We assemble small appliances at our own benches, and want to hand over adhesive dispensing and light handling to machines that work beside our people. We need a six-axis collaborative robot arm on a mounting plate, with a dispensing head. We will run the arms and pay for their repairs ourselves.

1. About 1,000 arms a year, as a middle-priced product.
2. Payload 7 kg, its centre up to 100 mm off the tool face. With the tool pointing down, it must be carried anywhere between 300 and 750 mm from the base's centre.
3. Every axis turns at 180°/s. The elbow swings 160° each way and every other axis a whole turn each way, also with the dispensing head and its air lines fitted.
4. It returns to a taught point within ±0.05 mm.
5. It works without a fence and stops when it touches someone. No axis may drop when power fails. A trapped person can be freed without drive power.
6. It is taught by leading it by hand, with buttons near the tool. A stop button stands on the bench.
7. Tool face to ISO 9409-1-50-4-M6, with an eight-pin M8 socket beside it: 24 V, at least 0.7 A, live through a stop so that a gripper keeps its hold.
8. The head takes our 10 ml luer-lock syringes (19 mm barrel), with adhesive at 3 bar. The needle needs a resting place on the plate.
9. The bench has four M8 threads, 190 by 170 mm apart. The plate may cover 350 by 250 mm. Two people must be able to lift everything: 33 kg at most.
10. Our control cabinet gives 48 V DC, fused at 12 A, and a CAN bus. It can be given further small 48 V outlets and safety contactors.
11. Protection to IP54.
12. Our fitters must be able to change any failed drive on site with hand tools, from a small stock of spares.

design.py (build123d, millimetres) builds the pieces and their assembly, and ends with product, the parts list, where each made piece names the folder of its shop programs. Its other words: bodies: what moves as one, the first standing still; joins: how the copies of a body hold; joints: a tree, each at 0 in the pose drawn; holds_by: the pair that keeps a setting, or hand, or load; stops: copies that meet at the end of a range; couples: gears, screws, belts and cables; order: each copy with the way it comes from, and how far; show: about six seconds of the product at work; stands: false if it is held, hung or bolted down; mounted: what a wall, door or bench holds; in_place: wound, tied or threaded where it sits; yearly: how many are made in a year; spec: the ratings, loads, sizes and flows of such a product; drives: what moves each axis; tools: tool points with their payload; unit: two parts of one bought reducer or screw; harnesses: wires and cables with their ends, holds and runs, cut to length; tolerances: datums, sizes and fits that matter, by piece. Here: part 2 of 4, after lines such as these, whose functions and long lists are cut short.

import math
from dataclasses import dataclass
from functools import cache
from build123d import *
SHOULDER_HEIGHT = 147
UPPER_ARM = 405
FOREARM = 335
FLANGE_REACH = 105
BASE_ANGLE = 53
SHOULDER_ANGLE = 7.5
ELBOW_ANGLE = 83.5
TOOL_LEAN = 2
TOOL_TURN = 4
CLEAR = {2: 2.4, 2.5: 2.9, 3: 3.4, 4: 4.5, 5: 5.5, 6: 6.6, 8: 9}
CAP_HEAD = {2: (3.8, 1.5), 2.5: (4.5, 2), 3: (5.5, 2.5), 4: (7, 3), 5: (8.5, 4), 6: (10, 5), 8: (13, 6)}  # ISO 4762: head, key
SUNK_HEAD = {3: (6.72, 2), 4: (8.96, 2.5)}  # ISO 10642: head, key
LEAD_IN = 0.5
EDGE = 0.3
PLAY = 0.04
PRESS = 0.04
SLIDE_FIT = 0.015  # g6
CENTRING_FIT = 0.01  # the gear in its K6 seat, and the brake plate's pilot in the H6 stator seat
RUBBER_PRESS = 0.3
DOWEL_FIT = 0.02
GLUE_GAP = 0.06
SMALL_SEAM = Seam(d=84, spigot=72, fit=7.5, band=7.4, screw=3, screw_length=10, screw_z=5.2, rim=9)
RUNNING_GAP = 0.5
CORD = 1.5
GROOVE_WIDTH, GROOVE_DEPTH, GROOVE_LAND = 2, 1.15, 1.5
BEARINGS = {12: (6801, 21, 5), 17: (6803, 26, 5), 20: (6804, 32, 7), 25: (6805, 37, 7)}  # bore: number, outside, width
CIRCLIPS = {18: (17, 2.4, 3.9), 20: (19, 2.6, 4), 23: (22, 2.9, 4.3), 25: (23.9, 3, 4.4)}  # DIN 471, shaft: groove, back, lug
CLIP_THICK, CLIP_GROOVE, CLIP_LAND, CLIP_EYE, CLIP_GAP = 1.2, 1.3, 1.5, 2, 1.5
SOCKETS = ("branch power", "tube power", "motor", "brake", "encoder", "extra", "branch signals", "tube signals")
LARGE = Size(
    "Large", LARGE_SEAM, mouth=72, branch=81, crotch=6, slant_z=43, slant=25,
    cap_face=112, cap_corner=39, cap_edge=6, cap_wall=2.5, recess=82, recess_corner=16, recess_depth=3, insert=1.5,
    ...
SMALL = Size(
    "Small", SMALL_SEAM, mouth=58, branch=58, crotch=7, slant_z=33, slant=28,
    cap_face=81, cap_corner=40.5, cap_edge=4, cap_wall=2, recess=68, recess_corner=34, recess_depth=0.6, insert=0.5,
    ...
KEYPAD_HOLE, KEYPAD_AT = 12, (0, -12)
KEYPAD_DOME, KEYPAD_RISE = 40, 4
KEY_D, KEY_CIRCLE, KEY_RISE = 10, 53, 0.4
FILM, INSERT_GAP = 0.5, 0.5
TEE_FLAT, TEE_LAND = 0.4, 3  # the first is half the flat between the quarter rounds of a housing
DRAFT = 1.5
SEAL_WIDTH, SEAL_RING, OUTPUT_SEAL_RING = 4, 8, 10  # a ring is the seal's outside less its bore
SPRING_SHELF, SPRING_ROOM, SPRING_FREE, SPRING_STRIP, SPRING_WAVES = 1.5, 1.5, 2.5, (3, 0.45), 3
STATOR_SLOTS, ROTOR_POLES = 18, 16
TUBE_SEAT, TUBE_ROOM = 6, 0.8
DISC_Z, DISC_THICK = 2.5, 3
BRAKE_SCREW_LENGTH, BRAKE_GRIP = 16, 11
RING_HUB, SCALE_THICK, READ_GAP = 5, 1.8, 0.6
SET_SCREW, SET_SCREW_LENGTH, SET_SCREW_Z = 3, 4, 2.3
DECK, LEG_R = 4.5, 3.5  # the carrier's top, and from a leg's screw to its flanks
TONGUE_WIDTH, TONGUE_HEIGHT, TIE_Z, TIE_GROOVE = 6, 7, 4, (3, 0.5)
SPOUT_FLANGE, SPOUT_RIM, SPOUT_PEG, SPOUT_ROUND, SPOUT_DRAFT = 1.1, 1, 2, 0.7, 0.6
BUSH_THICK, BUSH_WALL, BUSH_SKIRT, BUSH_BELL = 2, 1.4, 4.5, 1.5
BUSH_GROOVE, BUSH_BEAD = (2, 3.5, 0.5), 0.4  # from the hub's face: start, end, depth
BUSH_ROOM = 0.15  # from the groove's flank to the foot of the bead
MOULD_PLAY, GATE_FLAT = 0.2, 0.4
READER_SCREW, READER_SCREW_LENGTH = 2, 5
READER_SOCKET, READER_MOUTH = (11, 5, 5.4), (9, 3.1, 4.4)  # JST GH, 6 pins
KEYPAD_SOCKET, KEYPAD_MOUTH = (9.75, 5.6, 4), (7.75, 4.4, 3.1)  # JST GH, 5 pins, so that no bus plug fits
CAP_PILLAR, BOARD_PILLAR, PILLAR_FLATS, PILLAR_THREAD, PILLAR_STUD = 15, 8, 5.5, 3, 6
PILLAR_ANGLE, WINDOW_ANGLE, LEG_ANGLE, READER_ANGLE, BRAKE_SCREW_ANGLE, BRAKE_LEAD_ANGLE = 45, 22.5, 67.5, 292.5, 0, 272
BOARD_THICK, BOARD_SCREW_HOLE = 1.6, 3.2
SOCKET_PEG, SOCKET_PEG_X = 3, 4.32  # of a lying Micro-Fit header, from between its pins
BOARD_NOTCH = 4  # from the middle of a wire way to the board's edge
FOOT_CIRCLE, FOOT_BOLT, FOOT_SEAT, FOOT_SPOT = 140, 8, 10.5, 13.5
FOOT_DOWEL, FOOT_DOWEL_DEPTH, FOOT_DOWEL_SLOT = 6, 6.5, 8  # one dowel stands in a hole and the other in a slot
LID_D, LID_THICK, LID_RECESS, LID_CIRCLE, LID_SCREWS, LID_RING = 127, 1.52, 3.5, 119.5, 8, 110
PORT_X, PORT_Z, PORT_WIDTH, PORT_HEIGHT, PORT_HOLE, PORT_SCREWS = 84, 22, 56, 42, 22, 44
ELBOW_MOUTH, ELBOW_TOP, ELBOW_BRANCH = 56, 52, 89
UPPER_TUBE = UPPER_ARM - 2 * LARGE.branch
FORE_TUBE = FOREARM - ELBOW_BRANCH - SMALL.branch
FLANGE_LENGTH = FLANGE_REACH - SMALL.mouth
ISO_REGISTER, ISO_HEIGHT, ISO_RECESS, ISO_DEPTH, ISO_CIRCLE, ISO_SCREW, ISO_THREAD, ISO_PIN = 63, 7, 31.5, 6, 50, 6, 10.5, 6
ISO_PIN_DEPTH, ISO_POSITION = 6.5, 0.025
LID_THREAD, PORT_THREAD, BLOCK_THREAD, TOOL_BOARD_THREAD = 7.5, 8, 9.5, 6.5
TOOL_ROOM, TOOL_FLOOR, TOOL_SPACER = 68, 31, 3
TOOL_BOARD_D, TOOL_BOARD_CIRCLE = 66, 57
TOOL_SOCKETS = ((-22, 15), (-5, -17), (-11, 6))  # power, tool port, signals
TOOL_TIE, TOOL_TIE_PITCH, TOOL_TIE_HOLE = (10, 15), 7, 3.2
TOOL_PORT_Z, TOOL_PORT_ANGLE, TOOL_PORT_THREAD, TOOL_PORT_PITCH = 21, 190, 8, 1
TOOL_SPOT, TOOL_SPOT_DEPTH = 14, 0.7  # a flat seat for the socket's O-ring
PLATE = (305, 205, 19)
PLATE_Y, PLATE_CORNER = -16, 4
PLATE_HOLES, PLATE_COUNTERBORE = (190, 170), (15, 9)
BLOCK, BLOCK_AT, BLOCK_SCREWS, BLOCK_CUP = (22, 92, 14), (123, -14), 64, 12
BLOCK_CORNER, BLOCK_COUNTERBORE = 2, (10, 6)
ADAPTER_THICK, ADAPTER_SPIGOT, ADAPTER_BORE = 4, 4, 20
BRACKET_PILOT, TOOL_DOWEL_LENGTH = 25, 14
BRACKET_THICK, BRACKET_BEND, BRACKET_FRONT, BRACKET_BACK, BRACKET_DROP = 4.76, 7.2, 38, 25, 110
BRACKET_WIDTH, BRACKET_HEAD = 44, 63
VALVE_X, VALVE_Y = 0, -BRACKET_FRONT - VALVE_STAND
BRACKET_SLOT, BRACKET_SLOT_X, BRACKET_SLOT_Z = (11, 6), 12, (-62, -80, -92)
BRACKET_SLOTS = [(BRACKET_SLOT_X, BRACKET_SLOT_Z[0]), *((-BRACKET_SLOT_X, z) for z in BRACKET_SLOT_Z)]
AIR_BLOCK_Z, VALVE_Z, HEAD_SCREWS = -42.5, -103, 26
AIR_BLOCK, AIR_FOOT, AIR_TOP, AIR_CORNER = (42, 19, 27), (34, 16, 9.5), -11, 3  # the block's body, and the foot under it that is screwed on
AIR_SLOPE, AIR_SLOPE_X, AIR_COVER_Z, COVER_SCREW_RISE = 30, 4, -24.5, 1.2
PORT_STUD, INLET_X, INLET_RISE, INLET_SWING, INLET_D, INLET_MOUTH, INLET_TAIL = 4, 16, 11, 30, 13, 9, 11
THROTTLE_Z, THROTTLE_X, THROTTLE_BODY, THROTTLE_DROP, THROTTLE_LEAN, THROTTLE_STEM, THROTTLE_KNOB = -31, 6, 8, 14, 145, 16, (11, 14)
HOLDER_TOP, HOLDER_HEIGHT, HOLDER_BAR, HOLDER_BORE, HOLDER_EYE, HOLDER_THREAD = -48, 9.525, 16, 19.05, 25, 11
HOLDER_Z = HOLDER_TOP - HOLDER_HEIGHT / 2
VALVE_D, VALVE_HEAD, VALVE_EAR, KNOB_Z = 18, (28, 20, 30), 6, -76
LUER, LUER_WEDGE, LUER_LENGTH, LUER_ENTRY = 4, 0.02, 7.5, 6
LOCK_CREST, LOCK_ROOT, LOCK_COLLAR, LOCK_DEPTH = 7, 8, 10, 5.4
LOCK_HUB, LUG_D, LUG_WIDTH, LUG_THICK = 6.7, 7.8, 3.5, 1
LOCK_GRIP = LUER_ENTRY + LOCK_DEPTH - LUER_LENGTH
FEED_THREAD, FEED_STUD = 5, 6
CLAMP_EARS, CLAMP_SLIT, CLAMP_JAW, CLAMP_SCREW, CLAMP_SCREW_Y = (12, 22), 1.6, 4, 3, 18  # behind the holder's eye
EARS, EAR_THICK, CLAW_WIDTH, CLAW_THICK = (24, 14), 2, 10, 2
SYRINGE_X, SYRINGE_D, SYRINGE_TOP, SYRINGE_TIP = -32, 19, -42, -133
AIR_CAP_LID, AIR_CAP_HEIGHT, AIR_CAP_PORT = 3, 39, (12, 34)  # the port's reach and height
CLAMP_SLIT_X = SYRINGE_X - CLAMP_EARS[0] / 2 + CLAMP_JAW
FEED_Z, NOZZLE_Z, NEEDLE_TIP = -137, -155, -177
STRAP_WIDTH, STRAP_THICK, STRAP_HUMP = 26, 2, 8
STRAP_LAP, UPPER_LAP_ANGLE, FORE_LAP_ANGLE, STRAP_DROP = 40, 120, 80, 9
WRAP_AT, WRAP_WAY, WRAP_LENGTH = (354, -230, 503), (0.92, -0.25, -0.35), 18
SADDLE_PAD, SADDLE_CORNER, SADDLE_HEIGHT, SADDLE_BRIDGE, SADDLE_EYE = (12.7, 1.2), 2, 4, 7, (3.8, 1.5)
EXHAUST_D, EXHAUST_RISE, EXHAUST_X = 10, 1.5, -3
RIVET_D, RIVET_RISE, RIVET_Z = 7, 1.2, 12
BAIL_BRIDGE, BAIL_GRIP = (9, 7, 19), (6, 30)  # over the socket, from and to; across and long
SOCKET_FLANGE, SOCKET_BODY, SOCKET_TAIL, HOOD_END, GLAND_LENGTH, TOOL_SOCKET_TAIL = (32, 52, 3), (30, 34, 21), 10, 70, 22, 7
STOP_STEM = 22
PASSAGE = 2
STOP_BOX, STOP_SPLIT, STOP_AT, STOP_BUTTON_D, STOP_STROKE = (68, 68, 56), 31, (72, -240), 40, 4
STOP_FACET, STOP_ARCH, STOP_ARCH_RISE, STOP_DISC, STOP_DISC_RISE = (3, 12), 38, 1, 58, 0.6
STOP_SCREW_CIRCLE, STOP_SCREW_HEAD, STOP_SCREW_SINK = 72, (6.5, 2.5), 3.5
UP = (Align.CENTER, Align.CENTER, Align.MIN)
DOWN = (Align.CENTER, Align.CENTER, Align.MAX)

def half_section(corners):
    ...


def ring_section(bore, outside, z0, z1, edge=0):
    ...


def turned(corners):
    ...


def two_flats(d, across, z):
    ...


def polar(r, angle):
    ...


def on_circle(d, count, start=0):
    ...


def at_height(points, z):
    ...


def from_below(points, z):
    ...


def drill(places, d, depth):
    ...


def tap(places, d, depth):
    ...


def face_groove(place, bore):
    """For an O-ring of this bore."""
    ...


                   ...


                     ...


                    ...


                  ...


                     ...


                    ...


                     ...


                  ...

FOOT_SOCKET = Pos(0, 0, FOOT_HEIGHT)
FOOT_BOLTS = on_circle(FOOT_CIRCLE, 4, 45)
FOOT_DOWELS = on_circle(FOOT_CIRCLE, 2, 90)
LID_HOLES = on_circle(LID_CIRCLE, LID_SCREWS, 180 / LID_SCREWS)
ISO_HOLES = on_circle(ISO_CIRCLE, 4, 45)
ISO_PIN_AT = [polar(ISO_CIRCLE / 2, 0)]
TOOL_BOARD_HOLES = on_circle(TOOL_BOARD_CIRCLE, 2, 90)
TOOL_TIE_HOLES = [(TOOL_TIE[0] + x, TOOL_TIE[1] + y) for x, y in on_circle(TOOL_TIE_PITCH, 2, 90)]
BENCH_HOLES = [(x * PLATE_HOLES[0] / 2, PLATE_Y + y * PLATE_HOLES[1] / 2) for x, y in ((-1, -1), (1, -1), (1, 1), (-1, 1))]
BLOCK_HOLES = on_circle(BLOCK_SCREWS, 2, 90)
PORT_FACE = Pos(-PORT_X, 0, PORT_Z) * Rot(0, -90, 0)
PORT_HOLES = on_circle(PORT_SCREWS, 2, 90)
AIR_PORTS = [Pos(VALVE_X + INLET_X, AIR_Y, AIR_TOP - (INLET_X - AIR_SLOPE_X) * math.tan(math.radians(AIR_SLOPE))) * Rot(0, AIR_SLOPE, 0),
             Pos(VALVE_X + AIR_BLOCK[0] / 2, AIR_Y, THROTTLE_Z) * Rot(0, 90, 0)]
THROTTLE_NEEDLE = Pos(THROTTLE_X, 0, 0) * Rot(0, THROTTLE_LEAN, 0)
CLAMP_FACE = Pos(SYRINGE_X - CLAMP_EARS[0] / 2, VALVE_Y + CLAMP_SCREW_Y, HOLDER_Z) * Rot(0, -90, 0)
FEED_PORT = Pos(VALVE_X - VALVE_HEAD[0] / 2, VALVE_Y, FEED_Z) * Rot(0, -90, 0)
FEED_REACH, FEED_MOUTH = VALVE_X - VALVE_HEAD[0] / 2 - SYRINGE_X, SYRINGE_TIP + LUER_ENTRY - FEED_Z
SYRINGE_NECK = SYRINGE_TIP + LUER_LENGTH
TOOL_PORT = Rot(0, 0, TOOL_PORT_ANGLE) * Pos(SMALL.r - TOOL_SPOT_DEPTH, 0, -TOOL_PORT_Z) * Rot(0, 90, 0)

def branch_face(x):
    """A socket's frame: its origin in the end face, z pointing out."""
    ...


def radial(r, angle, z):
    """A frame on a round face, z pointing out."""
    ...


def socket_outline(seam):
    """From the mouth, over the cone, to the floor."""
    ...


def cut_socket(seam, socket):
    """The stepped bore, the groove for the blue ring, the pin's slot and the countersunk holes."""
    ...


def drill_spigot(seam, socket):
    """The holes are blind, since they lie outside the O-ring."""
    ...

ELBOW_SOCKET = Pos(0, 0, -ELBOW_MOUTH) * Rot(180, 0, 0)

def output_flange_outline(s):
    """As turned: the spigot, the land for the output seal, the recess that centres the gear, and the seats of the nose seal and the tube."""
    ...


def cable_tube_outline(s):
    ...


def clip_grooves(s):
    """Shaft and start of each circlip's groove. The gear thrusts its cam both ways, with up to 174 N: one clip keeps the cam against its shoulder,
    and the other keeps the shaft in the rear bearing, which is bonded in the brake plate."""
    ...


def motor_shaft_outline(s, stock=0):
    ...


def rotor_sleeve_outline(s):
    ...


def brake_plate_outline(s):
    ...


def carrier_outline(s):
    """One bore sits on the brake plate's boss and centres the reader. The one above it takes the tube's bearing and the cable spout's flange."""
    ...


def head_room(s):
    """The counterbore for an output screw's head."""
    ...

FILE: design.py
def output_flange(s):
    """Its pin is the axis's datum: the angle at which it points along the branch is measured on the test stand, and kept in the joint's own board."""
    floor = s.output_z - s.web
    with BuildPart() as part:
        revolve(half_section(output_flange_outline(s)), Axis.Z)
        revolve(ring_section(s.flange_hub, 2 * s.seam.inner_r, s.flange_z, floor), Axis.Z, mode=Mode.SUBTRACT)
        start, end, deep = BUSH_GROOVE
        revolve(ring_section(s.flange_hub - 2 * deep, s.flange_hub, s.flange_z + start, s.flange_z + end), Axis.Z, mode=Mode.SUBTRACT)
        face_groove(Pos(0, 0, s.output_z), s.spline_ring)
        drill(at_height(output_holes(s), s.output_z), CLEAR[s.gear_screw], s.web)
        drill(at_height(output_holes(s), floor), head_room(s), s.seam.depth)
        drill_spigot(s.seam, Pos(0, 0, -s.mouth))
    return part.part


def shaft_flats(s):
    """The spans of the flats that drive the wave generator, and the brake disc and the motor's encoder ring."""
    return [(s.seat_z, s.cam_top), (s.brake_z + 1, s.shaft_rear)]


def motor_shaft(s):
    with BuildPart() as part:
        revolve(half_section(motor_shaft_outline(s)), Axis.Z)
        for d, z in clip_grooves(s):
            revolve(ring_section(CIRCLIPS[d][0], d + 1, z, z + CLIP_GROOVE), Axis.Z, mode=Mode.SUBTRACT)
        for z0, z1 in shaft_flats(s):
            with Locations(*at_height(on_circle(s.flats + 4, 2), z0)):
                Box(4, s.journal, z1 - z0, align=UP, mode=Mode.SUBTRACT)
    return part.part


def brake_plate(s):
    thick = s.brake_z - s.rear_z
    with BuildPart() as part:
        revolve(half_section(brake_plate_outline(s)), Axis.Z)
        drill(at_height(plate_holes(s), s.brake_z), CLEAR[s.plate_screw], thick)
        drill(at_height(leg_holes(s), s.brake_z), PILLAR_THREAD, thick)
        drill(at_height(brake_holes(s), s.brake_z), s.plate_screw, thick)
        with BuildSketch(Plane.XY.offset(s.rear_z)):
            with Locations((0, s.lead_r + 10)):
                SlotCenterToCenter(20, s.lead_slot, rotation=90)
        extrude(amount=thick, mode=Mode.SUBTRACT)
    return part.part


def window_width(s):
    return 2 * (s.pillar_r / math.sqrt(2) - LEG_R)


def encoder_carrier(s):
    """A cup over the brake; two crossing windows leave four legs."""
    ceiling = s.reader_z + BOARD_THICK
    with BuildPart() as part:
        revolve(half_section(carrier_outline(s)), Axis.Z)
        with BuildSketch(Plane.XY.offset(s.carrier_z)):
            for angle in (WINDOW_ANGLE, WINDOW_ANGLE + 90):
                Rectangle(2 * s.sleeve_d, window_width(s), rotation=angle)
        extrude(amount=ceiling - s.carrier_z, mode=Mode.SUBTRACT)
        drill(at_height(spout_peg(s), s.carrier_top), SPOUT_PEG, SPOUT_FLANGE)
        drill(at_height(leg_holes(s), s.deck_z), CLEAR[PILLAR_THREAD], s.deck_z - s.carrier_z)
        drill(at_height(pillar_holes(s), s.deck_z), PILLAR_THREAD, DECK)
        drill(at_height(reader_holes(s), s.deck_z), READER_SCREW, DECK)
    return part.part


def cable_spout(s):
    """It leads the bus through the board, clear of the turning tube's end, and is cut back to a tongue that the bus is tied to.
    The tube's bearing shuts its flange in, and a peg keeps it from turning. A flat keeps the gate's scar off the bore."""
    bore, r, rim = s.throat / 2, s.spout_d / 2, (BEARINGS[s.tube_d][1] - MOULD_PLAY) / 2
    low, mouth, top = s.tube_rear + TUBE_ROOM, s.board_top + RUNNING_GAP, s.board_top + TONGUE_HEIGHT

    def wall(z):
        lean = (z - low) * math.tan(math.radians(SPOUT_DRAFT))
        with BuildSketch(Plane.XZ) as section:
            Polygon((bore, low), (r, low), (r, s.spout_z), (r - lean, z), (bore + lean, z), align=None)
            fillet(section.vertices().sort_by(Axis.X)[:3], SPOUT_ROUND)
        return section.sketch

    with BuildPart() as part:
        revolve(wall(top), Axis.Z)
        with BuildSketch(Plane.XY.offset(low)):
            with Locations((r, 0)):
                RectangleRounded(2 * (r - bore) + LEAD_IN, TONGUE_WIDTH, 2 * SPOUT_ROUND)
        extrude(amount=top - low + 1, taper=SPOUT_DRAFT, mode=Mode.INTERSECT)
        with Locations((r, 0, s.board_top + TIE_Z)):
            Box(2 * TIE_GROOVE[1], TONGUE_WIDTH, TIE_GROOVE[0], mode=Mode.SUBTRACT)
        revolve(wall(mouth), Axis.Z)
        revolve(half_section([(r, low), (rim - SPOUT_RIM, low), (rim - SPOUT_RIM, s.tube_rear), (rim, s.tube_rear), (rim, s.spout_z, EDGE), (r, s.spout_z)]), Axis.Z)
        with Locations(*at_height(spout_peg(s), s.spout_z)):
            Cylinder((SPOUT_PEG - MOULD_PLAY) / 2, SPOUT_FLANGE, align=UP)
        split(bisect_by=Plane.XZ.offset(GATE_FLAT - rim))
    return part.part


def cable_bush(s):
    """A bell mouth for the bus, which is pressed over the output flange's hub and snaps in. The bead's back slopes at 45 degrees, so that it strips from the core."""
    hub, z, (start, end, _) = s.flange_hub / 2, s.flange_z, BUSH_GROOVE
    skirt, bead, back = hub + MOULD_PLAY / 4, hub - BUSH_BEAD, z + start + BUSH_ROOM
    lean = (BUSH_THICK + BUSH_SKIRT) * math.tan(math.radians(DRAFT))
    with BuildPart() as part:
        with BuildSketch(Plane.XZ) as section:
            Polygon((s.throat / 2, z - BUSH_THICK), (skirt + BUSH_WALL - lean, z - BUSH_THICK), (skirt + BUSH_WALL, z + BUSH_SKIRT), (skirt, z + BUSH_SKIRT),
                    (skirt, z + end), (bead, z + (start + end) / 2), (bead, back + skirt - bead), (skirt, back), (skirt, z), (s.throat / 2, z), align=None)
            fillet(section.vertices().group_by(Axis.X)[0].sort_by(Axis.Y)[-1], EDGE)
            fillet(section.vertices().group_by(Axis.Y)[0], BUSH_BELL)
        revolve(axis=Axis.Z)
    return part.part


def peg_hole(socket):
    drill([Pos(*socket) * Pos(SOCKET_PEG_X, 0, BOARD_THICK)], SOCKET_PEG, BOARD_THICK)


def drive_board(s):
    with BuildPart() as part:
        with BuildSketch():
            Circle(s.board_d / 2)
            Circle(s.board_hole / 2, mode=Mode.SUBTRACT)
            with PolarLocations(s.way_r - BOARD_NOTCH + 10, 3, -90, 270):
                Rectangle(20, s.board_d, mode=Mode.SUBTRACT)
        extrude(amount=BOARD_THICK)
        drill(at_height(pillar_holes(s), BOARD_THICK), BOARD_SCREW_HOLE, BOARD_THICK)
        if s is LARGE:
            peg_hole(s.sockets[SOCKETS.index("extra")])
    return part.part


def make_large_output_flange(): return output_flange(LARGE)
def make_small_output_flange(): return output_flange(SMALL)
def make_large_cable_tube(): return turned(cable_tube_outline(LARGE))
def make_small_cable_tube(): return turned(cable_tube_outline(SMALL))
def make_large_motor_shaft(): return motor_shaft(LARGE)
def make_small_motor_shaft(): return motor_shaft(SMALL)
def make_large_rotor_sleeve(): return turned(rotor_sleeve_outline(LARGE))
def make_small_rotor_sleeve(): return turned(rotor_sleeve_outline(SMALL))
def make_large_brake_plate(): return brake_plate(LARGE)
def make_small_brake_plate(): return brake_plate(SMALL)
def make_large_encoder_carrier(): return encoder_carrier(LARGE)
def make_small_encoder_carrier(): return encoder_carrier(SMALL)
def make_large_cable_spout(): return cable_spout(LARGE)
def make_small_cable_spout(): return cable_spout(SMALL)
def make_large_cable_bush(): return cable_bush(LARGE)
def make_small_cable_bush(): return cable_bush(SMALL)
def make_large_drive_board(): return drive_board(LARGE)
def make_small_drive_board(): return drive_board(SMALL)


# ================================================================ flange, plate and dispenser mount
def tool_flange_outline():
    seam, r, step = SMALL_SEAM, SMALL.r, ISO_HEIGHT - FLANGE_LENGTH
    return [(0, ISO_DEPTH - FLANGE_LENGTH), (ISO_RECESS / 2, ISO_DEPTH - FLANGE_LENGTH), (ISO_RECESS / 2, -FLANGE_LENGTH, LEAD_IN),
            (ISO_REGISTER / 2, -FLANGE_LENGTH, LEAD_IN), (ISO_REGISTER / 2, step), (r, step, 1.5), (r, 0, EDGE), *socket_outline(seam),
            (TOOL_ROOM / 2, -seam.socket_depth), (TOOL_ROOM / 2, -TOOL_FLOOR), (0, -TOOL_FLOOR)]


def make_tool_flange():
    with BuildPart() as part:
        revolve(half_section(tool_flange_outline()), Axis.Z)
        cut_socket(SMALL_SEAM, Pos())
        tap(from_below(ISO_HOLES, -FLANGE_LENGTH), ISO_SCREW, ISO_THREAD)
        drill(from_below(ISO_PIN_AT, -FLANGE_LENGTH), ISO_PIN, ISO_PIN_DEPTH)
        tap(at_height(TOOL_BOARD_HOLES, -TOOL_FLOOR), 3, TOOL_BOARD_THREAD)
        drill([TOOL_PORT * Pos(0, 0, 1)], TOOL_SPOT, 1)
        drill([TOOL_PORT], TOOL_PORT_THREAD, SMALL.r - TOOL_ROOM / 2 + 1)
    return part.part


def make_tool_board():
    with BuildPart() as part:
        Cylinder(TOOL_BOARD_D / 2, BOARD_THICK, align=UP)
        drill(at_height(TOOL_BOARD_HOLES, BOARD_THICK), BOARD_SCREW_HOLE, BOARD_THICK)
        drill(at_height(TOOL_TIE_HOLES, BOARD_THICK), TOOL_TIE_HOLE, BOARD_THICK)
        peg_hole(TOOL_SOCKETS[0])
    return part.part


def make_foot_lid():
    with BuildPart() as part:
        Cylinder(LID_D / 2, LID_THICK, align=UP)
        drill(at_height(LID_HOLES, LID_THICK), CLEAR[3], LID_THICK)
    return part.part


def make_mounting_plate():
    top = PLATE[2]
    with BuildPart() as part:
        with Locations((0, PLATE_Y)):
            Box(*PLATE, align=UP)
        fillet(part.edges().filter_by(Axis.Z), PLATE_CORNER)
        chamfer(part.edges().filter_by(Plane.XY), LEAD_IN)
        drill(at_height(FOOT_BOLTS, top), FOOT_BOLT, top)
        drill(at_height(FOOT_DOWELS, top), FOOT_DOWEL - DOWEL_FIT, FOOT_DOWEL)
        drill(at_height(BENCH_HOLES, top), CLEAR[8], top)
        drill(at_height(BENCH_HOLES, top), *PLATE_COUNTERBORE)
        tap([Pos(*BLOCK_AT) * p for p in at_height(BLOCK_HOLES, top)], 5, BLOCK_THREAD)
    return part.part


def make_needle_block():
    top = BLOCK[2]
    with BuildPart() as part:
        Box(*BLOCK, align=UP)
        fillet(part.edges().filter_by(Axis.Z), BLOCK_CORNER)
        drill(at_height(BLOCK_HOLES, top), CLEAR[5], top)
        drill(at_height(BLOCK_HOLES, top), *BLOCK_COUNTERBORE)
        drill([Pos(0, 0, top)], BLOCK_CUP, top / 2)
    return part.part


def tool_adapter_outline():
    """One spigot enters the robot's flange and the other the bracket; the dowel runs through all three."""
    spigot, pilot, low = (ISO_RECESS - SLIDE_FIT) / 2, (BRACKET_PILOT - SLIDE_FIT) / 2, -ADAPTER_THICK - ADAPTER_SPIGOT
    return [(ADAPTER_BORE / 2, low), (pilot, low, LEAD_IN), (pilot, -ADAPTER_THICK), (ISO_REGISTER / 2, -ADAPTER_THICK), (ISO_REGISTER / 2, 0, EDGE), (spigot, 0),
            (spigot, ADAPTER_SPIGOT, LEAD_IN), (ADAPTER_BORE / 2, ADAPTER_SPIGOT, EDGE)]


def make_tool_adapter():
    with BuildPart() as part:
        revolve(half_section(tool_adapter_outline()), Axis.Z)
        drill(at_height(ISO_HOLES, 0), CLEAR[ISO_SCREW], ADAPTER_THICK)
        drill(at_height(ISO_PIN_AT, 0), ISO_PIN - DOWEL_FIT, ADAPTER_THICK)
    return part.part


def on_bracket(z, stand_off=0):
    return [Pos(VALVE_X + side * HEAD_SCREWS / 2, -BRACKET_FRONT - stand_off, z) * Rot(90, 0, 0) for side in (-1, 1)]


def behind_bracket(z, stand_off=0):
    return [place * Rot(180, 0, 0) for place in on_bracket(z, -stand_off)]


def make_dispenser_bracket():
    top, t = -ADAPTER_THICK, BRACKET_THICK
    with BuildPart() as part:
        with BuildSketch(Plane.YZ.offset(VALVE_X)) as profile:
            Polygon((0, top), (-BRACKET_FRONT, top), (-BRACKET_FRONT, -BRACKET_DROP), (t - BRACKET_FRONT, -BRACKET_DROP),
                    (t - BRACKET_FRONT, top - t), (0, top - t), align=None)
            outer, inner = profile.vertices().sort_by_distance((-BRACKET_FRONT, top))[:2]
            fillet(inner, BRACKET_BEND)
            fillet(profile.vertices().sort_by_distance(outer)[0], BRACKET_BEND + t)
        extrude(amount=BRACKET_WIDTH / 2, both=True)
        with Locations((0, 0, top)):
            Box(BRACKET_HEAD, 2 * BRACKET_BACK, t, align=DOWN)
        drill(at_height(ISO_HOLES, top), CLEAR[ISO_SCREW], t)
        with Locations((0, 0, top)):
            CounterSinkHole(BRACKET_PILOT / 2, BRACKET_PILOT / 2 + EDGE, t, 90)
        drill(at_height(ISO_PIN_AT, top), ISO_PIN, t)
        with BuildSketch(Plane.XZ.offset(BRACKET_FRONT)):
            with Locations(*[(VALVE_X + x, z) for x, z in BRACKET_SLOTS]):
                SlotOverall(*BRACKET_SLOT)
        extrude(amount=-t, mode=Mode.SUBTRACT)
        drill(on_bracket(AIR_BLOCK_Z) + on_bracket(VALVE_Z), 4, t)
        drill(on_bracket(HOLDER_Z), CLEAR[4], t)
    return part.part


def holder_outline():
    with BuildSketch() as outline:
        with Locations((SYRINGE_X, -BRACKET_FRONT)):
            Rectangle(VALVE_X + BRACKET_WIDTH / 2 - SYRINGE_X, HOLDER_BAR, align=(Align.MIN, Align.MAX))
        with Locations((SYRINGE_X, VALVE_Y)):
            Circle(HOLDER_EYE / 2)
            Rectangle(*CLAMP_EARS, align=(Align.CENTER, Align.MIN))
        corners = outline.vertices().filter_by_position(Axis.X, 2 * SYRINGE_X, 0)
        fillet(corners.filter_by_position(Axis.Y, VALVE_Y - HOLDER_EYE / 4, VALVE_Y + CLAMP_SCREW_Y), 3.5)
    return outline.sketch


def make_syringe_holder():
    """A screw draws the slit eye shut on the barrel, so that the hose neither pulls nor turns the luer lock."""
    with BuildPart() as part:
        with BuildSketch(Plane.XY.offset(HOLDER_TOP)):
            add(holder_outline())
            with Locations((SYRINGE_X, VALVE_Y)):
                Circle(HOLDER_BORE / 2, mode=Mode.SUBTRACT)
            with Locations((CLAMP_SLIT_X, VALVE_Y)):
                Rectangle(CLAMP_SLIT, CLAMP_EARS[1], align=Align.MIN, mode=Mode.SUBTRACT)
        extrude(amount=-HOLDER_HEIGHT)
        tap(behind_bracket(HOLDER_Z), 4, HOLDER_THREAD)
        drill([CLAMP_FACE], CLEAR[CLAMP_SCREW], CLAMP_JAW)
        drill([CLAMP_FACE], CLAMP_SCREW, CLAMP_EARS[0] + 1)
    return part.part


# ================================================================ bought units of a joint
def plain_ring(bore, outside, z0, z1, edge=0):
    with BuildPart() as part:
        revolve(ring_section(bore, outside, z0, z1, edge), Axis.Z)
    return part.part


def flexspline(s):
    r, z, rim, outside = s.pitch_d / 2, s.gear_z, s.gear_ring / 2 - 1, (s.gear_d - CENTRING_FIT) / 2
    with BuildPart() as part:
        revolve(half_section([(r - 0.6, s.cam_z - 1), (r + 0.2, s.cam_z - 1), (r + 0.2, z - 2), (rim, z - 2), (rim, z - 3),
                              (outside, z - 3), (outside, z, LEAD_IN), (rim, z), (rim, z - 1.2), (r - 0.6, z - 1.2)]), Axis.Z)
        drill(at_height(gear_holes(s), z), CLEAR[s.gear_screw], 3)
    return part.part


def roller_track(s, gap):
    """The crossed rollers' envelope, drawn with the inner race."""
    r, z = s.spline_d / 2 + gap, s.gear_z - 3 - (s.gear_rim - 3) / 2
    return [(r, z - 3), (r + 3, z), (r, z + 3)]


def outer_race(s):
    r, outside, z0, z1 = s.spline_d / 2 + 0.1, (s.gear_d - CENTRING_FIT) / 2, s.gear_z - s.gear_rim, s.gear_z - 3
    with BuildPart() as part:
        revolve(half_section([(r, z0), *roller_track(s, 0.1), (r, z1), (outside, z1), (outside, z0)]), Axis.Z)
        drill(at_height(gear_holes(s), z1), CLEAR[s.gear_screw], s.gear_rim)
    return part.part


def inner_race(s):
    bore, r, z0, z1 = s.pitch_d / 2 + 1.5, s.spline_d / 2, s.output_z + s.spline_width, s.gear_z - 4
    return turned([(bore, z0), (r, z0), *roller_track(s, 0), (r, z1), (bore, z1)])


def circular_spline(s):
    with BuildPart() as part:
        revolve(ring_section(s.pitch_d + 0.6, s.spline_d, s.output_z, s.output_z + s.spline_width), Axis.Z)
        chamfer(part.edges().filter_by(GeomType.CIRCLE).group_by(SortBy.RADIUS)[-1].sort_by(Axis.Z)[0], EDGE)
        drill(from_below(output_holes(s), s.output_z), s.gear_screw, s.spline_width)
    return part.part


def wave_generator(s):
    with BuildPart() as part:
        revolve(ring_section(0, s.pitch_d - 1.4, s.cam_z, s.cam_top - 3), Axis.Z)
        revolve(ring_section(0, s.journal + 5, s.cam_z, s.cam_top), Axis.Z)
        revolve(ring_section(0.78 * s.pitch_d, 0.9 * s.pitch_d, s.cam_z, s.cam_z + 1), Axis.Z, mode=Mode.SUBTRACT)
        extrude(two_flats(s.drive_d, s.flats + PLAY, s.cam_z), s.cam_top - s.cam_z, mode=Mode.SUBTRACT)
    return part.part


def stator_slots(s):
    inner, outer = s.rotor_d / 2 + 2, s.stator_d / 2 - 3
    with BuildSketch(Plane.XY.offset(s.stator_z)) as slots:
        with PolarLocations((inner + outer) / 2, STATOR_SLOTS):
            Rectangle(outer - inner, s.rotor_d / 10)
    return slots.sketch


def stator(s):
    with BuildPart() as part:
        revolve(ring_section(s.rotor_d + 1, s.stator_d - GLUE_GAP, s.stator_z, s.stator_z + s.stack), Axis.Z)
        extrude(stator_slots(s), s.stack, mode=Mode.SUBTRACT)
    return part.part


def winding(s):
    with BuildPart() as part:
        for z in (s.stator_z - s.winding, s.stator_z + s.stack):
            revolve(ring_section(s.rotor_d + 3, s.stator_d - 4, z, z + s.winding), Axis.Z)
        extrude(stator_slots(s), s.stack)
    return part.part


def rotor(s):
    with BuildPart() as part:
        revolve(ring_section(s.rotor_seat, s.rotor_d, s.stator_z, s.stator_z + s.stack), Axis.Z)
        with Locations((0, 0, s.stator_z)), PolarLocations(s.rotor_d / 2, ROTOR_POLES):
            Box(4, 1, s.stack, align=UP, mode=Mode.SUBTRACT)
    return part.part


def brake_body(s):
    top, disc = s.brake_z + s.brake_height, s.brake_z + DISC_Z
    with BuildPart() as part:
        revolve(ring_section(s.journal + 2, s.brake_d, s.brake_z, top), Axis.Z)
        revolve(ring_section(0, s.disc_d + 2, disc - 0.15, disc + DISC_THICK + 0.15), Axis.Z, mode=Mode.SUBTRACT)
        drill(at_height(brake_holes(s), top), CLEAR[s.plate_screw], s.brake_height)
        drill(at_height(brake_holes(s), top), 2 * s.plate_screw, s.brake_height - BRAKE_GRIP)
    return part.part


def brake_disc(s):
    z = s.brake_z + DISC_Z
    with BuildPart() as part:
        revolve(ring_section(0, s.disc_d, z, z + DISC_THICK), Axis.Z)
        extrude(two_flats(s.drive_d + PLAY, s.flats + 2 * PLAY, z), DISC_THICK, mode=Mode.SUBTRACT)
    return part.part


def reader_socket(s):
    """The middle of the socket's mouth, x pointing out."""
    return Rot(0, 0, READER_ANGLE) * Pos(s.reader_d / 2, 0, s.reader_z - READER_SOCKET[2] / 2)


def encoder_reader(s):
    with BuildPart() as part:
        revolve(ring_section(BEARINGS[s.tube_d][1], s.reader_d - PLAY, s.reader_z, s.reader_z + BOARD_THICK, EDGE), Axis.Z)
        with Locations(reader_socket(s) * Rot(0, 0, -90)):
            Box(*READER_SOCKET, align=(Align.CENTER, Align.MAX, Align.CENTER))
            Box(*READER_MOUTH, align=(Align.CENTER, Align.MAX, Align.CENTER), mode=Mode.SUBTRACT)
        drill(from_below(reader_holes(s), s.reader_z), CLEAR[READER_SCREW], BOARD_THICK)
    return part.part


def set_screw_places(s):
    """Of the motor's ring, on a flat of the shaft, and of the output's ring. A gauge that stands on the brake plate sets both scales to their height."""
    return [radial(d / 2 + SET_SCREW_LENGTH, 180, z + SET_SCREW_Z) for d, z in ((s.flats, s.ring_z), (s.tube_d - SLIDE_FIT, s.scale_z))]


def motor_encoder_ring(s):
    """Its scale lies round the output's, in the same plane."""
    bore, hub, inner, outer, z = s.drive_d / 2, s.flats / 2 + SET_SCREW_LENGTH, s.output_ring_d / 2 + RUNNING_GAP, s.motor_ring_d / 2, s.shaft_rear
    with BuildPart() as part:
        revolve(half_section([(bore, s.ring_z, EDGE), (hub, s.ring_z), (hub, z - 1), (outer, z - 1), (outer, s.scale_z), (inner, s.scale_z), (inner, z), (bore, z)]), Axis.Z)
        drill(set_screw_places(s)[:1], SET_SCREW, SET_SCREW_LENGTH + 1)
    return part.part


def output_encoder_ring(s):
    bore, hub, outer, z = s.tube_d / 2, (s.tube_d - SLIDE_FIT) / 2 + SET_SCREW_LENGTH, s.output_ring_d / 2, s.scale_z
    with BuildPart() as part:
        revolve(half_section([(bore, z - SCALE_THICK, EDGE), (outer, z - SCALE_THICK), (outer, z), (hub, z), (hub, z + RING_HUB), (bore, z + RING_HUB)]), Axis.Z)
        drill(set_screw_places(s)[1:], SET_SCREW, SET_SCREW_LENGTH + 1)
    return part.part


def lip_seal(bore, ring=SEAL_RING):
    """Its open side, at z = 0, faces what it keeps back; the lip is drawn a tenth into its track."""
    r, outside, back = bore / 2 - 0.1, (bore + ring + RUBBER_PRESS) / 2, SEAL_WIDTH
    return turned([(r, 0.5), (r + 1.2, 0.5), (r + 1.6, back - 1.2), (outside - 1.2, back - 1.2), (outside - 1.2, 0), (outside, 0),
                   (outside, back, LEAD_IN), (r + 0.6, back), (r, 1.5)])


def bearing_ring(bore, outer):
    """One ring of a ball bearing; the balls' envelope is drawn with the inner one."""
    _, d, width = BEARINGS[bore]
    seat, track, mid = (d if outer else bore) / 2, bore / 2 + (d - bore) / 6 - (0 if outer else 0.1), width / 2
    return turned([(seat, 0, EDGE), (track, 0), (track, mid - 0.8), (track + 0.8, mid), (track, mid + 0.8), (track, width), (seat, width, EDGE)])


def wave_spring(s):
    """Squeezed from its free height, and drawn a tenth into each seat."""
    (width, strip), steps = SPRING_STRIP, 8
    r, rise = (s.bearing_d - width) / 2 - EDGE, (SPRING_ROOM - strip) / 2 + 0.1
    with BuildPart() as wave:
        for k in range(steps + 1):
            with BuildSketch(Plane.XZ.rotated((0, 0, 360 * k / steps / SPRING_WAVES))):
                with Locations((r, s.spring_z + SPRING_ROOM / 2 + rise * math.cos(math.tau * k / steps))):
                    Rectangle(width, strip)
        loft()
    with BuildPart() as part:
        add([wave.part.rotate(Axis.Z, 360 * k / SPRING_WAVES) for k in range(SPRING_WAVES)])
    return part.part


def bearing_inner(bore): return bearing_ring(bore, outer=False)
def bearing_outer(bore): return bearing_ring(bore, outer=True)


# ================================================================ standard parts
def key_socket(across, z, depth):
    with BuildSketch(Plane.XY.offset(z)) as hexagon:
        RegularPolygon(across / 2, 6, major_radius=False)
    extrude(hexagon.sketch, -depth, mode=Mode.SUBTRACT)


def cap_screw(d, length):
    head, key = CAP_HEAD[d]
    with BuildPart() as part:
        revolve(half_section([(0, -length), (d / 2, -length, 0.12 * d), (d / 2, 0), (head / 2, 0), (head / 2, d, 0.1 * d), (0, d)]), Axis.Z)
        key_socket(key, d, 0.55 * d)
    return part.part


def button_screw(length):
    """ISO 7380 M3"""
    with BuildPart() as part:
        revolve(half_section([(0, -length), (1.5, -length, 0.36), (1.5, 0), (2.85, 0), (2.85, 0.25), (2.6, 0.66), (1.3, 1.65), (0, 1.65)]), Axis.Z)
        key_socket(2, 1.65, 1.1)
    return part.part


def sunk_screw(seam):
    (head, key), r = SUNK_HEAD[seam.screw], seam.screw / 2
    with BuildPart() as part:
        revolve(half_section([(0, -seam.screw_length), (r, -seam.screw_length, EDGE), (r, r - head / 2), (head / 2 - EDGE, -EDGE), (head / 2 - EDGE, 0), (0, 0)]), Axis.Z)
        key_socket(key, 0, r)
    return part.part


def set_screw():
    """ISO 4026"""
    with BuildPart() as part:
        revolve(half_section([(0, -SET_SCREW_LENGTH), (SET_SCREW / 2, -SET_SCREW_LENGTH, 0.12 * SET_SCREW), (SET_SCREW / 2, 0), (0, 0)]), Axis.Z)
        key_socket(SET_SCREW / 2, 0, SET_SCREW / 2)
    return part.part


def pillar(length):
    with BuildPart() as part:
        with BuildSketch():
            RegularPolygon(PILLAR_FLATS / 2, 6, major_radius=False)
        extrude(amount=length)
        Cylinder(PILLAR_THREAD / 2, PILLAR_STUD, align=DOWN)
        drill([Pos(0, 0, length)], PILLAR_THREAD, PILLAR_STUD + 1)
    return part.part


def circlip(d, z):
    """DIN 471, in the middle of the groove that starts at z."""
    groove, back, lug = CIRCLIPS[d]
    eyes = [polar((groove + lug) / 2 - EDGE, 270 + side * math.degrees((CLIP_GAP + lug) / (groove + lug))) for side in (-1, 1)]
    with BuildPart() as part:
        with BuildSketch(Plane.XY.offset(z + (CLIP_GROOVE - CLIP_THICK) / 2)):
            with Locations((0, back / 4)):
                Circle(groove / 2 + 0.75 * back)
            with Locations(*eyes):
                Circle(lug / 2)
                Circle(CLIP_EYE / 2, mode=Mode.SUBTRACT)
            Circle(groove / 2, mode=Mode.SUBTRACT)
            Rectangle(CLIP_GAP, d, align=(Align.CENTER, Align.MAX), mode=Mode.SUBTRACT)
        extrude(amount=CLIP_THICK)
    return part.part


def cam_circlip(s): return circlip(*clip_grooves(s)[0])
def bearing_circlip(s): return circlip(*clip_grooves(s)[1])


def dowel(d, length):
    return turned([(0, 0), (d / 2, 0, 0.1 * d), (d / 2, length, 0.1 * d), (0, length)])


def o_ring_bore(seam):
    return math.floor(2 * (seam.nose_r - GROOVE_DEPTH))


def o_ring(bore, cord=CORD):
    with BuildPart() as part:
        Torus((bore + cord) / 2, cord / 2)
    return part.part


# ================================================================ connectors, keypad, dispenser, stop box
def base_socket():
    with BuildPart() as part:
        Box(*SOCKET_FLANGE, align=UP)
        Box(*SOCKET_BODY, align=UP)
        fillet(part.edges().filter_by(Axis.Z), 3)
        Cylinder(PORT_HOLE / 2 - 1, SOCKET_TAIL, align=DOWN)
        drill([Pos(0, 0, SOCKET_BODY[2])], PORT_HOLE, 12)
        drill(at_height(PORT_HOLES, SOCKET_FLANGE[2]), CLEAR[3], SOCKET_FLANGE[2])
    return part.part


def bail_grips():
    over, *edges = BAIL_BRIDGE
    return [Pos(SOCKET_BODY[0] / 2 + over, 0, z) * Rot(90, 0, 0) for z in edges]


def bail_grip():
    d, long = BAIL_GRIP
    return turned([(0, -long / 2), (d / 2, -long / 2, 1), (d / 2, long / 2, 1), (0, long / 2)])

def socket_latch():
    """The bail that swings on two rivets and hooks over the hood's two pegs. Each edge of its bridge carries a grip for the thumb."""
    (high, wide, long), (over, near, far), grip = SOCKET_BODY, BAIL_BRIDGE, bail_grip()
    with BuildPart() as part:
        with BuildSketch(Plane.XZ):
            Polygon((-5, near), (high / 2 + over, near), (high / 2 + over, far), (6, long + 12), (-5, long + 12), align=None)
            with Locations((0, long + 7)):
                Circle(2, mode=Mode.SUBTRACT)
        extrude(amount=wide / 2 + 1.2, both=True)
        with Locations((0, 0, RIVET_Z)):
            Cylinder(RIVET_D / 2, wide + 2 * (1.2 + RIVET_RISE), rotation=(90, 0, 0))
        ends = part.edges().sort_by(Axis.Y)
        fillet([ends[0], ends[-1]], 0.8 * RIVET_RISE)
        Box(high + 14, wide, 2 * long, align=UP, mode=Mode.SUBTRACT)
        add([place * grip for place in bail_grips()], mode=Mode.SUBTRACT)
    return part.part


def plug_hood():
    high, wide, long = SOCKET_BODY
    with BuildPart() as part:
        for z, shrink in ((long, 0), (long + 18, 0), (HOOD_END, 7)):
            with BuildSketch(Plane.XY.offset(z)):
                RectangleRounded(high + 8 - 1.5 * shrink, wide - shrink, 4)
        loft(ruled=True)
        with Locations((0, 0, long)):
            Cylinder(PORT_HOLE / 2, 11, align=DOWN)
        with Locations((0, 0, long + 7)):
            Cylinder(2, wide + 5, rotation=(90, 0, 0))
    return part.part


def gland(across):
    with BuildPart() as part:
        for z, high in ((0, 4), (7, 9)):
            with BuildSketch(Plane.XY.offset(z)):
                RegularPolygon(across / 2, 6, major_radius=False)
            extrude(amount=high)
        revolve(half_section([(0, 0), (0.45 * across, 0), (0.45 * across, GLAND_LENGTH, 3), (0, GLAND_LENGTH)]), Axis.Z)
    return part.part


def tool_socket():
    with BuildPart() as part:
        with BuildSketch():
            RegularPolygon(5.5, 6, major_radius=False)
        extrude(amount=3)
        Cylinder(4, 9, align=UP)
        Cylinder(TOOL_PORT_THREAD / 2, TOOL_SOCKET_TAIL, align=DOWN)
        drill([Pos(0, 0, 9)], 5.6, 5)
    return part.part


def keypad():
    with BuildPart() as part:
        with BuildSketch(Plane.XZ):
            with BuildLine():
                r, crown = SMALL.recess / 2 - EDGE, (KEYPAD_DOME / 6, KEYPAD_RISE)
                Polyline(crown, (0, KEYPAD_RISE), (0, 0), (r, 0), (r, FILM), (KEYPAD_DOME / 2, FILM))
                TangentArc(crown, (KEYPAD_DOME / 2, FILM), tangent=(1, 0))
            make_face()
        revolve(axis=Axis.Z)
        with Locations(*on_circle(KEY_CIRCLE, 2)):
            Cylinder(KEY_D / 2, FILM + KEY_RISE, align=UP)
        with Locations((*KEYPAD_AT, -KEYPAD_SOCKET[2])):
            Box(*KEYPAD_SOCKET, align=UP)
            Box(*KEYPAD_MOUTH, align=UP, mode=Mode.SUBTRACT)
    return part.part


def two_lugs(bore, outside, top):
    with BuildPart() as lugs:
        revolve(ring_section(bore, outside, top - LUG_THICK, top), Axis.Z)
        with Locations((0, 0, top)):
            Box(2 * outside, LUG_WIDTH, 4 * LUG_THICK, mode=Mode.INTERSECT)
    return lugs.part


def lock_collar():
    """A male luer lock's collar, its mouth at z = 0. Of its two-start thread, only what bears under the hub's lugs is drawn"""
    with BuildPart() as collar:
        revolve(ring_section(LOCK_ROOT, LOCK_COLLAR, 0, LOCK_DEPTH), Axis.Z)
        add(two_lugs(LOCK_CREST, LOCK_COLLAR - 1, LOCK_GRIP - LUG_THICK))
    return collar.part


def needle_valve():
    with BuildPart() as part:
        with Locations((VALVE_X, VALVE_Y, KNOB_Z)):
            Cylinder(VALVE_D / 2, KNOB_Z - FEED_Z, align=DOWN)
        with Locations((VALVE_X, VALVE_Y, FEED_Z - 5)):
            Box(*VALVE_HEAD, align=UP)
            Cylinder(3, 4, align=DOWN)
        with Locations((VALVE_X, VALVE_Y, NOZZLE_Z)):
            add(lock_collar())
        with Locations((VALVE_X, VALVE_Y, NOZZLE_Z + LOCK_DEPTH)):
            Cylinder(LOCK_COLLAR / 2, 10 - LOCK_DEPTH, align=UP)
            Cylinder((LUER + LUER_WEDGE) / 2, LUER_LENGTH, align=DOWN)
        with Locations((VALVE_X, -BRACKET_FRONT - VALVE_EAR / 2, VALVE_Z)):
            Box(HEAD_SCREWS + 10, VALVE_EAR, 11)
        drill(on_bracket(VALVE_Z, VALVE_EAR), CLEAR[4], VALVE_EAR)
        drill([Pos(VALVE_X, VALVE_Y, KNOB_Z)], 8, 9)
        drill([FEED_PORT], FEED_THREAD, FEED_STUD + 1)
        drill([Pos(VALVE_X + 1, VALVE_Y, FEED_Z) * Rot(0, 90, 0)], PASSAGE - 0.2, VALVE_HEAD[0] / 2)
        drill([Pos(VALVE_X, VALVE_Y, FEED_Z + PASSAGE)], PASSAGE + 0.4, FEED_Z - NOZZLE_Z + LUER_LENGTH)
    return part.part


def stroke_knob():
    return turned([(0, -8), (4, -8), (4, 0), (6, 0), (8, 4), (12, 4, LEAD_IN), (12, 8, LEAD_IN), (0, 8)])


def needle():
    """Its hub's lugs screw into the valve's lock collar, and draw the cone tight."""
    tip, floor = NEEDLE_TIP - NOZZLE_Z, LOCK_GRIP - LUER_LENGTH
    with BuildPart() as part:
        revolve(half_section([(0.42, tip), (0.7, tip), (0.7, -12), (1.4, -12), (2.8, floor), (LOCK_HUB / 2, 0), (LOCK_HUB / 2, LOCK_GRIP),
                              (LUER / 2, LOCK_GRIP), (LUER / 2, floor), (0.42, floor - 4)]), Axis.Z)
        add(two_lugs(LUER + 1, LUG_D, LOCK_GRIP))
    return part.part


def syringe():
    r, top, luer, neck = SYRINGE_D / 2, SYRINGE_TOP, (LUER + LUER_WEDGE) / 2, SYRINGE_NECK
    with BuildPart() as part:
        revolve(half_section([(1, SYRINGE_TIP), (luer, SYRINGE_TIP), (luer, neck), (LOCK_COLLAR / 2, neck), (r, neck + 6),
                              (r, top), (r - 1.5, top), (r - 1.5, neck + 7), (1, neck + 1)]), Axis.Z)
        with Locations((0, 0, neck - LOCK_DEPTH)):
            add(lock_collar())
        with BuildSketch(Plane.XY.offset(top)):
            SlotOverall(*EARS)
            Circle(r - 1.5, mode=Mode.SUBTRACT)
        extrude(amount=-EAR_THICK)
    return part.part


def syringe_adapter():
    """A quarter turn hooks its two claws under the syringe's ears."""
    span, (reach, height) = EARS[0] + 2 * EDGE, AIR_CAP_PORT
    with BuildPart() as part:
        revolve(ring_section(SYRINGE_D + 1, span + 2 * CLAW_THICK, -EAR_THICK - CLAW_THICK, AIR_CAP_LID), Axis.Z)
        revolve(ring_section(0, span, -EAR_THICK, 0), Axis.Z, mode=Mode.SUBTRACT)
        Box(2 * span, CLAW_WIDTH, span, mode=Mode.INTERSECT)
        Cylinder(SYRINGE_D / 2 + 1, AIR_CAP_LID, align=UP)
        Cylinder(SYRINGE_D / 2 - 1.5 + PRESS / 2, 10, align=DOWN)
        Cylinder(SYRINGE_D / 2, AIR_CAP_HEIGHT, align=UP)
        chamfer(part.edges().sort_by(Axis.Z)[-1], 2 * EDGE)
        with Locations((0, 0, height)):
            Cylinder(4, reach, rotation=(0, -90, 0), align=UP)
            Cylinder(PASSAGE / 2, reach, rotation=(0, -90, 0), align=UP, mode=Mode.SUBTRACT)
        drill([Pos(0, 0, height + PASSAGE)], PASSAGE + 1, 2 * height)
    return part.part


def feed_elbow():
    """Its hexagon screws the stud into the valve, and the elbow swivels on it."""
    reach, mouth = FEED_REACH, FEED_MOUTH
    with BuildPart() as part:
        with Locations((0, 0, mouth)):
            Cylinder(LOCK_HUB / 2, mouth + 4, align=DOWN)
        add(two_lugs(LUER + 1, LUG_D, mouth))
        with Locations(Rot(0, 90, 0)):
            Cylinder(3, reach, align=UP)
            Cylinder(FEED_THREAD / 2, reach + FEED_STUD, align=UP)
        with BuildSketch(Plane.YZ.offset(7)):
            RegularPolygon(4.5, 6, major_radius=False)
        extrude(amount=7)
        drill([Pos(0, 0, mouth)], LUER, LUER_LENGTH)
        drill([Pos(0, 0, 4)], 2, 5.5)
        drill([Pos(reach + FEED_STUD, 0, 0) * Rot(0, 90, 0)], 1.8, reach + FEED_STUD)
    return part.part


def air_block():
    """Two screws hold the cover with the exhaust on its front. The inlet stands on its sloping shoulder."""
    (wide, deep, tall), (foot_wide, foot_deep, foot_tall) = AIR_BLOCK, AIR_FOOT
    face, drop = Plane.XZ.offset(BRACKET_FRONT), (wide / 2 - AIR_SLOPE_X) * math.tan(math.radians(AIR_SLOPE))
    with BuildPart() as part:
        with BuildSketch(face) as body:
            with Locations((VALVE_X, AIR_TOP)):
                Polygon((-wide / 2, -tall), (wide / 2, -tall), (wide / 2, -drop), (AIR_SLOPE_X, 0), (-wide / 2, 0), align=None)
            fillet(body.vertices(), AIR_CORNER)
        extrude(amount=deep)
        with BuildSketch(face):
            with Locations((VALVE_X, AIR_TOP - tall)):
                RectangleRounded(foot_wide, 2 * foot_tall, AIR_CORNER / 2)
        extrude(amount=foot_deep)
        exhaust = Pos(VALVE_X + EXHAUST_X, -BRACKET_FRONT - deep - EXHAUST_RISE, AIR_COVER_Z) * Rot(90, 0, 0)
        with Locations(exhaust):
            Cylinder(EXHAUST_D / 2, EXHAUST_RISE, align=DOWN)
        drill([exhaust], EXHAUST_D / 2, 2 * EXHAUST_RISE)
        heads, (head, key) = on_bracket(AIR_COVER_Z, deep + COVER_SCREW_RISE), CAP_HEAD[4]
        with Locations(*heads):
            Cylinder(head / 2, COVER_SCREW_RISE, align=DOWN)
        with BuildSketch(*map(Plane, heads)):
            RegularPolygon(key / 2, 6, major_radius=False)
        extrude(amount=-2 * COVER_SCREW_RISE, mode=Mode.SUBTRACT)
        drill(on_bracket(AIR_BLOCK_Z, foot_deep), CLEAR[4], foot_deep)
        drill(AIR_PORTS, 5, PORT_STUD + 0.5)
    return part.part


def air_inlet():
    with BuildPart() as part:
        with Locations((-INLET_MOUTH, 0, INLET_RISE)):
            Cylinder(INLET_D / 2, INLET_MOUTH + INLET_TAIL, rotation=(0, 90, 0), align=UP)
        fillet(part.edges().filter_by(GeomType.CIRCLE), 1.5)
        with BuildSketch():
            RegularPolygon(4, 6, major_radius=False, rotation=INLET_SWING)
        extrude(amount=INLET_RISE)
        Cylinder(2.5, PORT_STUD, align=DOWN)
    return part.part


def air_throttle():
    with BuildPart() as part:
        with Locations((THROTTLE_X, 0, 0)):
            Box(THROTTLE_BODY, THROTTLE_BODY, THROTTLE_BODY)
            fillet(part.edges(), LEAD_IN)
            Cylinder(3, THROTTLE_DROP, align=DOWN)
        Cylinder(2.5, PORT_STUD, rotation=(0, -90, 0), align=UP)
        Cylinder(3.25, THROTTLE_X, rotation=(0, 90, 0), align=UP)
        with Locations(THROTTLE_NEEDLE):
            Cylinder(2, THROTTLE_STEM, align=UP)
    return part.part


def throttle_knob():
    with BuildPart() as part:
        with Locations((0, 0, THROTTLE_STEM)):
            Cylinder(THROTTLE_KNOB[0] / 2, THROTTLE_KNOB[1], align=UP)
        fillet(part.edges().filter_by(GeomType.CIRCLE), 3)
    return part.part


def hose_saddle():
    """The hoses lie along x on its bridge."""
    with BuildPart() as part:
        with BuildSketch():
            RectangleRounded(SADDLE_PAD[0], SADDLE_PAD[0], SADDLE_CORNER)
        extrude(amount=SADDLE_PAD[1])
        for side, z in (SADDLE_PAD, (SADDLE_BRIDGE, SADDLE_HEIGHT)):
            with BuildSketch(Plane.XY.offset(z)):
                RectangleRounded(side, side, SADDLE_CORNER * side / SADDLE_PAD[0])
        loft()
        with Locations((0, 0, SADDLE_PAD[1])):
            Box(SADDLE_EYE[0], SADDLE_PAD[0], SADDLE_EYE[1], align=UP, mode=Mode.SUBTRACT)
    return part.part


def strap(waist, lap_angle, drop=0):
    """Its end laps over it, and may hang lower."""
    r = waist / 2 + 0.1
    with BuildPart() as part:
        with BuildSketch():
            for grow, mode in ((STRAP_THICK, Mode.ADD), (0, Mode.SUBTRACT)):
                hump_r, hump_x = STRAP_HUMP + 4, r - 4
                angle = math.degrees(math.acos((r - hump_r) / hump_x))
                (x0, y0), (x1, y1) = polar(r + grow, angle), polar(hump_r + grow, angle)
                with BuildLine():
                    ThreePointArc((x0, y0), (-r - grow, 0), (x0, -y0))
                    Line((x0, -y0), (hump_x + x1, -y1))
                    ThreePointArc((hump_x + x1, -y1), (hump_x + hump_r + grow, 0), (hump_x + x1, y1))
                    Line((hump_x + x1, y1), (x0, y0))
                make_face(mode=mode)
        extrude(amount=STRAP_WIDTH / 2, both=True)
        lap = ring_section(2 * r + STRAP_THICK, 2 * r + 4 * STRAP_THICK, -STRAP_WIDTH / 2 - drop, STRAP_WIDTH / 2)
        revolve(Rot(0, 0, lap_angle) * lap, Axis.Z, STRAP_LAP)
    return part.part


def stop_box_outline(z):
    half, (deep, wide) = STOP_BOX[0] / 2, STOP_FACET
    side = [(half - wide, -half), (half, deep - half), (half, half - deep), (half - wide, half)]
    with BuildSketch(Plane.XY.offset(z)) as outline:
        Polygon(*side, *[(-x, -y) for x, y in side], align=None)
        fillet(outline.vertices(), 4)
    return outline.sketch


def stop_box_arch():
    """The pad round the gland, which rises into the lid's edge."""
    with BuildSketch(Plane.XZ.offset(STOP_BOX[1] / 2 + STOP_ARCH_RISE)) as arch:
        SlotCenterToCenter(STOP_SPLIT, STOP_ARCH, rotation=90)
        Rectangle(2 * STOP_ARCH, 2 * STOP_ARCH, align=(Align.CENTER, Align.MAX), mode=Mode.SUBTRACT)
    return arch.sketch


def stop_box_base():
    with BuildPart() as part:
        extrude(stop_box_outline(0), STOP_SPLIT)
        with Locations((0, 0, 3)):
            Box(STOP_BOX[0] - 10, STOP_BOX[1] - 10, STOP_SPLIT, align=UP, mode=Mode.SUBTRACT)
        extrude(stop_box_arch(), -4)
    return part.part


def stop_box_lid():
    top = STOP_BOX[2]
    with BuildPart() as part:
        extrude(stop_box_outline(STOP_SPLIT), top - STOP_SPLIT)
        fillet(part.edges().group_by(Axis.Z)[-1], 2.5)
        extrude(stop_box_arch(), -4, mode=Mode.SUBTRACT)
        with Locations((0, 0, top)):
            Cylinder(STOP_DISC / 2, STOP_DISC_RISE, align=UP)
        with Locations((0, 0, STOP_SPLIT)):
            Box(30, 40, 20, align=DOWN)  # the two contact blocks
        drill(at_height(on_circle(STOP_SCREW_CIRCLE, 4, 45), top), STOP_SCREW_HEAD[0] + LEAD_IN, STOP_SCREW_SINK)
        drill([Pos(0, 0, top + STOP_DISC_RISE)], STOP_STEM + 0.2, 16 + STOP_STROKE + STOP_DISC_RISE)
        drill([Pos(0, 0, top - 13)], STOP_STEM + 4.2, 3 + STOP_STROKE)
    return part.part


def stop_box_screw():
    """The head of one of the lid's captive screws."""
    d, high = STOP_SCREW_HEAD
    with BuildPart() as part:
        Cylinder(d / 2, high, align=UP)
        fillet(part.edges().sort_by(Axis.Z)[-1], 1)
        with Locations((0, 0, high)), PolarLocations(0, 2, 0, 180):
            Box(0.6 * d, 0.9, high, mode=Mode.SUBTRACT)
    return part.part


def stop_button():
    r, stem, z = STOP_BUTTON_D / 2, STOP_STEM / 2, STOP_BOX[2]
    return turned([(0, z - 16), (stem + 2, z - 16), (stem + 2, z - 13), (stem, z - 13), (stem, z + 14), (r - 3, z + 14), (r, z + 18), (r, z + 24, 2), (0, z + 26)])


# ================================================================ where the joints stand
def beyond_branch(joint, s, angle):
    """The joint whose output sits in this joint's branch."""
    return joint * branch_face(s.branch + s.mouth) * Rot(0, 0, angle)


def beyond_output(joint, s, angle):
    """The joint in whose branch this joint's output sits."""
    return joint * Rot(0, 0, angle) * branch_face(s.branch + s.mouth).inverse()


FOOT = Pos(0, 0, PLATE[2])
J1 = FOOT * Pos(0, 0, SHOULDER_HEIGHT) * Rot(0, 0, BASE_ANGLE)
J2 = beyond_branch(J1, LARGE, 180 + SHOULDER_ANGLE)
J3 = J2 * Pos(UPPER_ARM, 0, 0) * Rot(0, 0, 180)
ELBOW = J3 * Pos(0, 0, -LARGE.mouth - ELBOW_MOUTH) * Rot(0, 0, 180 + ELBOW_ANGLE) * Rot(180, 0, 0)
J4 = ELBOW * Pos(FOREARM, 0, 0) * Rot(0, 0, 180)
J5 = beyond_output(J4, SMALL, 90 + SHOULDER_ANGLE + ELBOW_ANGLE + TOOL_LEAN)
J6 = beyond_output(J5, SMALL, -90)
HEAD = J6 * Pos(0, 0, -FLANGE_REACH) * Rot(0, 0, -90 - BASE_ANGLE - TOOL_TURN)
FLANGE = HEAD * Pos(0, 0, FLANGE_LENGTH)
STOP = Pos(*STOP_AT)

LARGE_JOINTS, SMALL_JOINTS = [J1, J2, J3], [J4, J5, J6]
JOINTS = [(LARGE, j) for j in LARGE_JOINTS] + [(SMALL, j) for j in SMALL_JOINTS]
LARGE_SOCKETS = [FOOT * FOOT_SOCKET, J1 * branch_face(LARGE.branch), ELBOW * ELBOW_SOCKET]
SMALL_SOCKETS = [J5 * branch_face(SMALL.branch), J6 * branch_face(SMALL.branch), FLANGE]
ARM_SOCKETS = [J2 * branch_face(LARGE.branch), J3 * branch_face(LARGE.branch)]
FORE_ROOT, FORE_TIP = ELBOW * branch_face(ELBOW_BRANCH), J4 * branch_face(SMALL.branch)
LARGE_OUTPUTS = [socket * Pos(0, 0, LARGE.mouth) for socket in LARGE_SOCKETS]
SMALL_OUTPUTS = [socket * Pos(0, 0, SMALL.mouth) for socket in SMALL_SOCKETS]
PORT = FOOT * PORT_FACE
LID = FOOT * Pos(0, 0, LID_RECESS - LID_THICK)
TOOL_BOARD = FLANGE * Pos(0, 0, TOOL_SPACER - TOOL_FLOOR)
INLET, THROTTLE = HEAD * AIR_PORTS[0] * Rot(0, 0, INLET_SWING), HEAD * Pos(AIR_PORTS[1].position)
UPPER_STRAP = ARM_SOCKETS[0] * Pos(0, 0, UPPER_TUBE / 2) * Rot(0, 0, -35)
FORE_STRAP = FORE_ROOT * Pos(0, 0, FORE_TUBE / 2 - 7) * Rot(0, 0, -45)
WRAP = Plane(WRAP_AT, z_dir=WRAP_WAY).location
STOP_GLAND = STOP * Pos(0, -STOP_BOX[1] / 2 - STOP_ARCH_RISE, STOP_SPLIT / 2) * Rot(90, 0, 0)
ARM = Rot(0, 0, BASE_ANGLE - 90)  # the arm reaches along its x, and its y points behind the arm


def saddle_place(frame, s, angle, z, lean):
    """On a housing's barrel or branch; the hoses lie at the lean to its axis."""
    r = s.r + TEE_FLAT * (abs(math.cos(math.radians(angle))) + abs(math.sin(math.radians(angle))) - 1)
    return frame * radial(r, angle, z) * Rot(0, 0, lean)
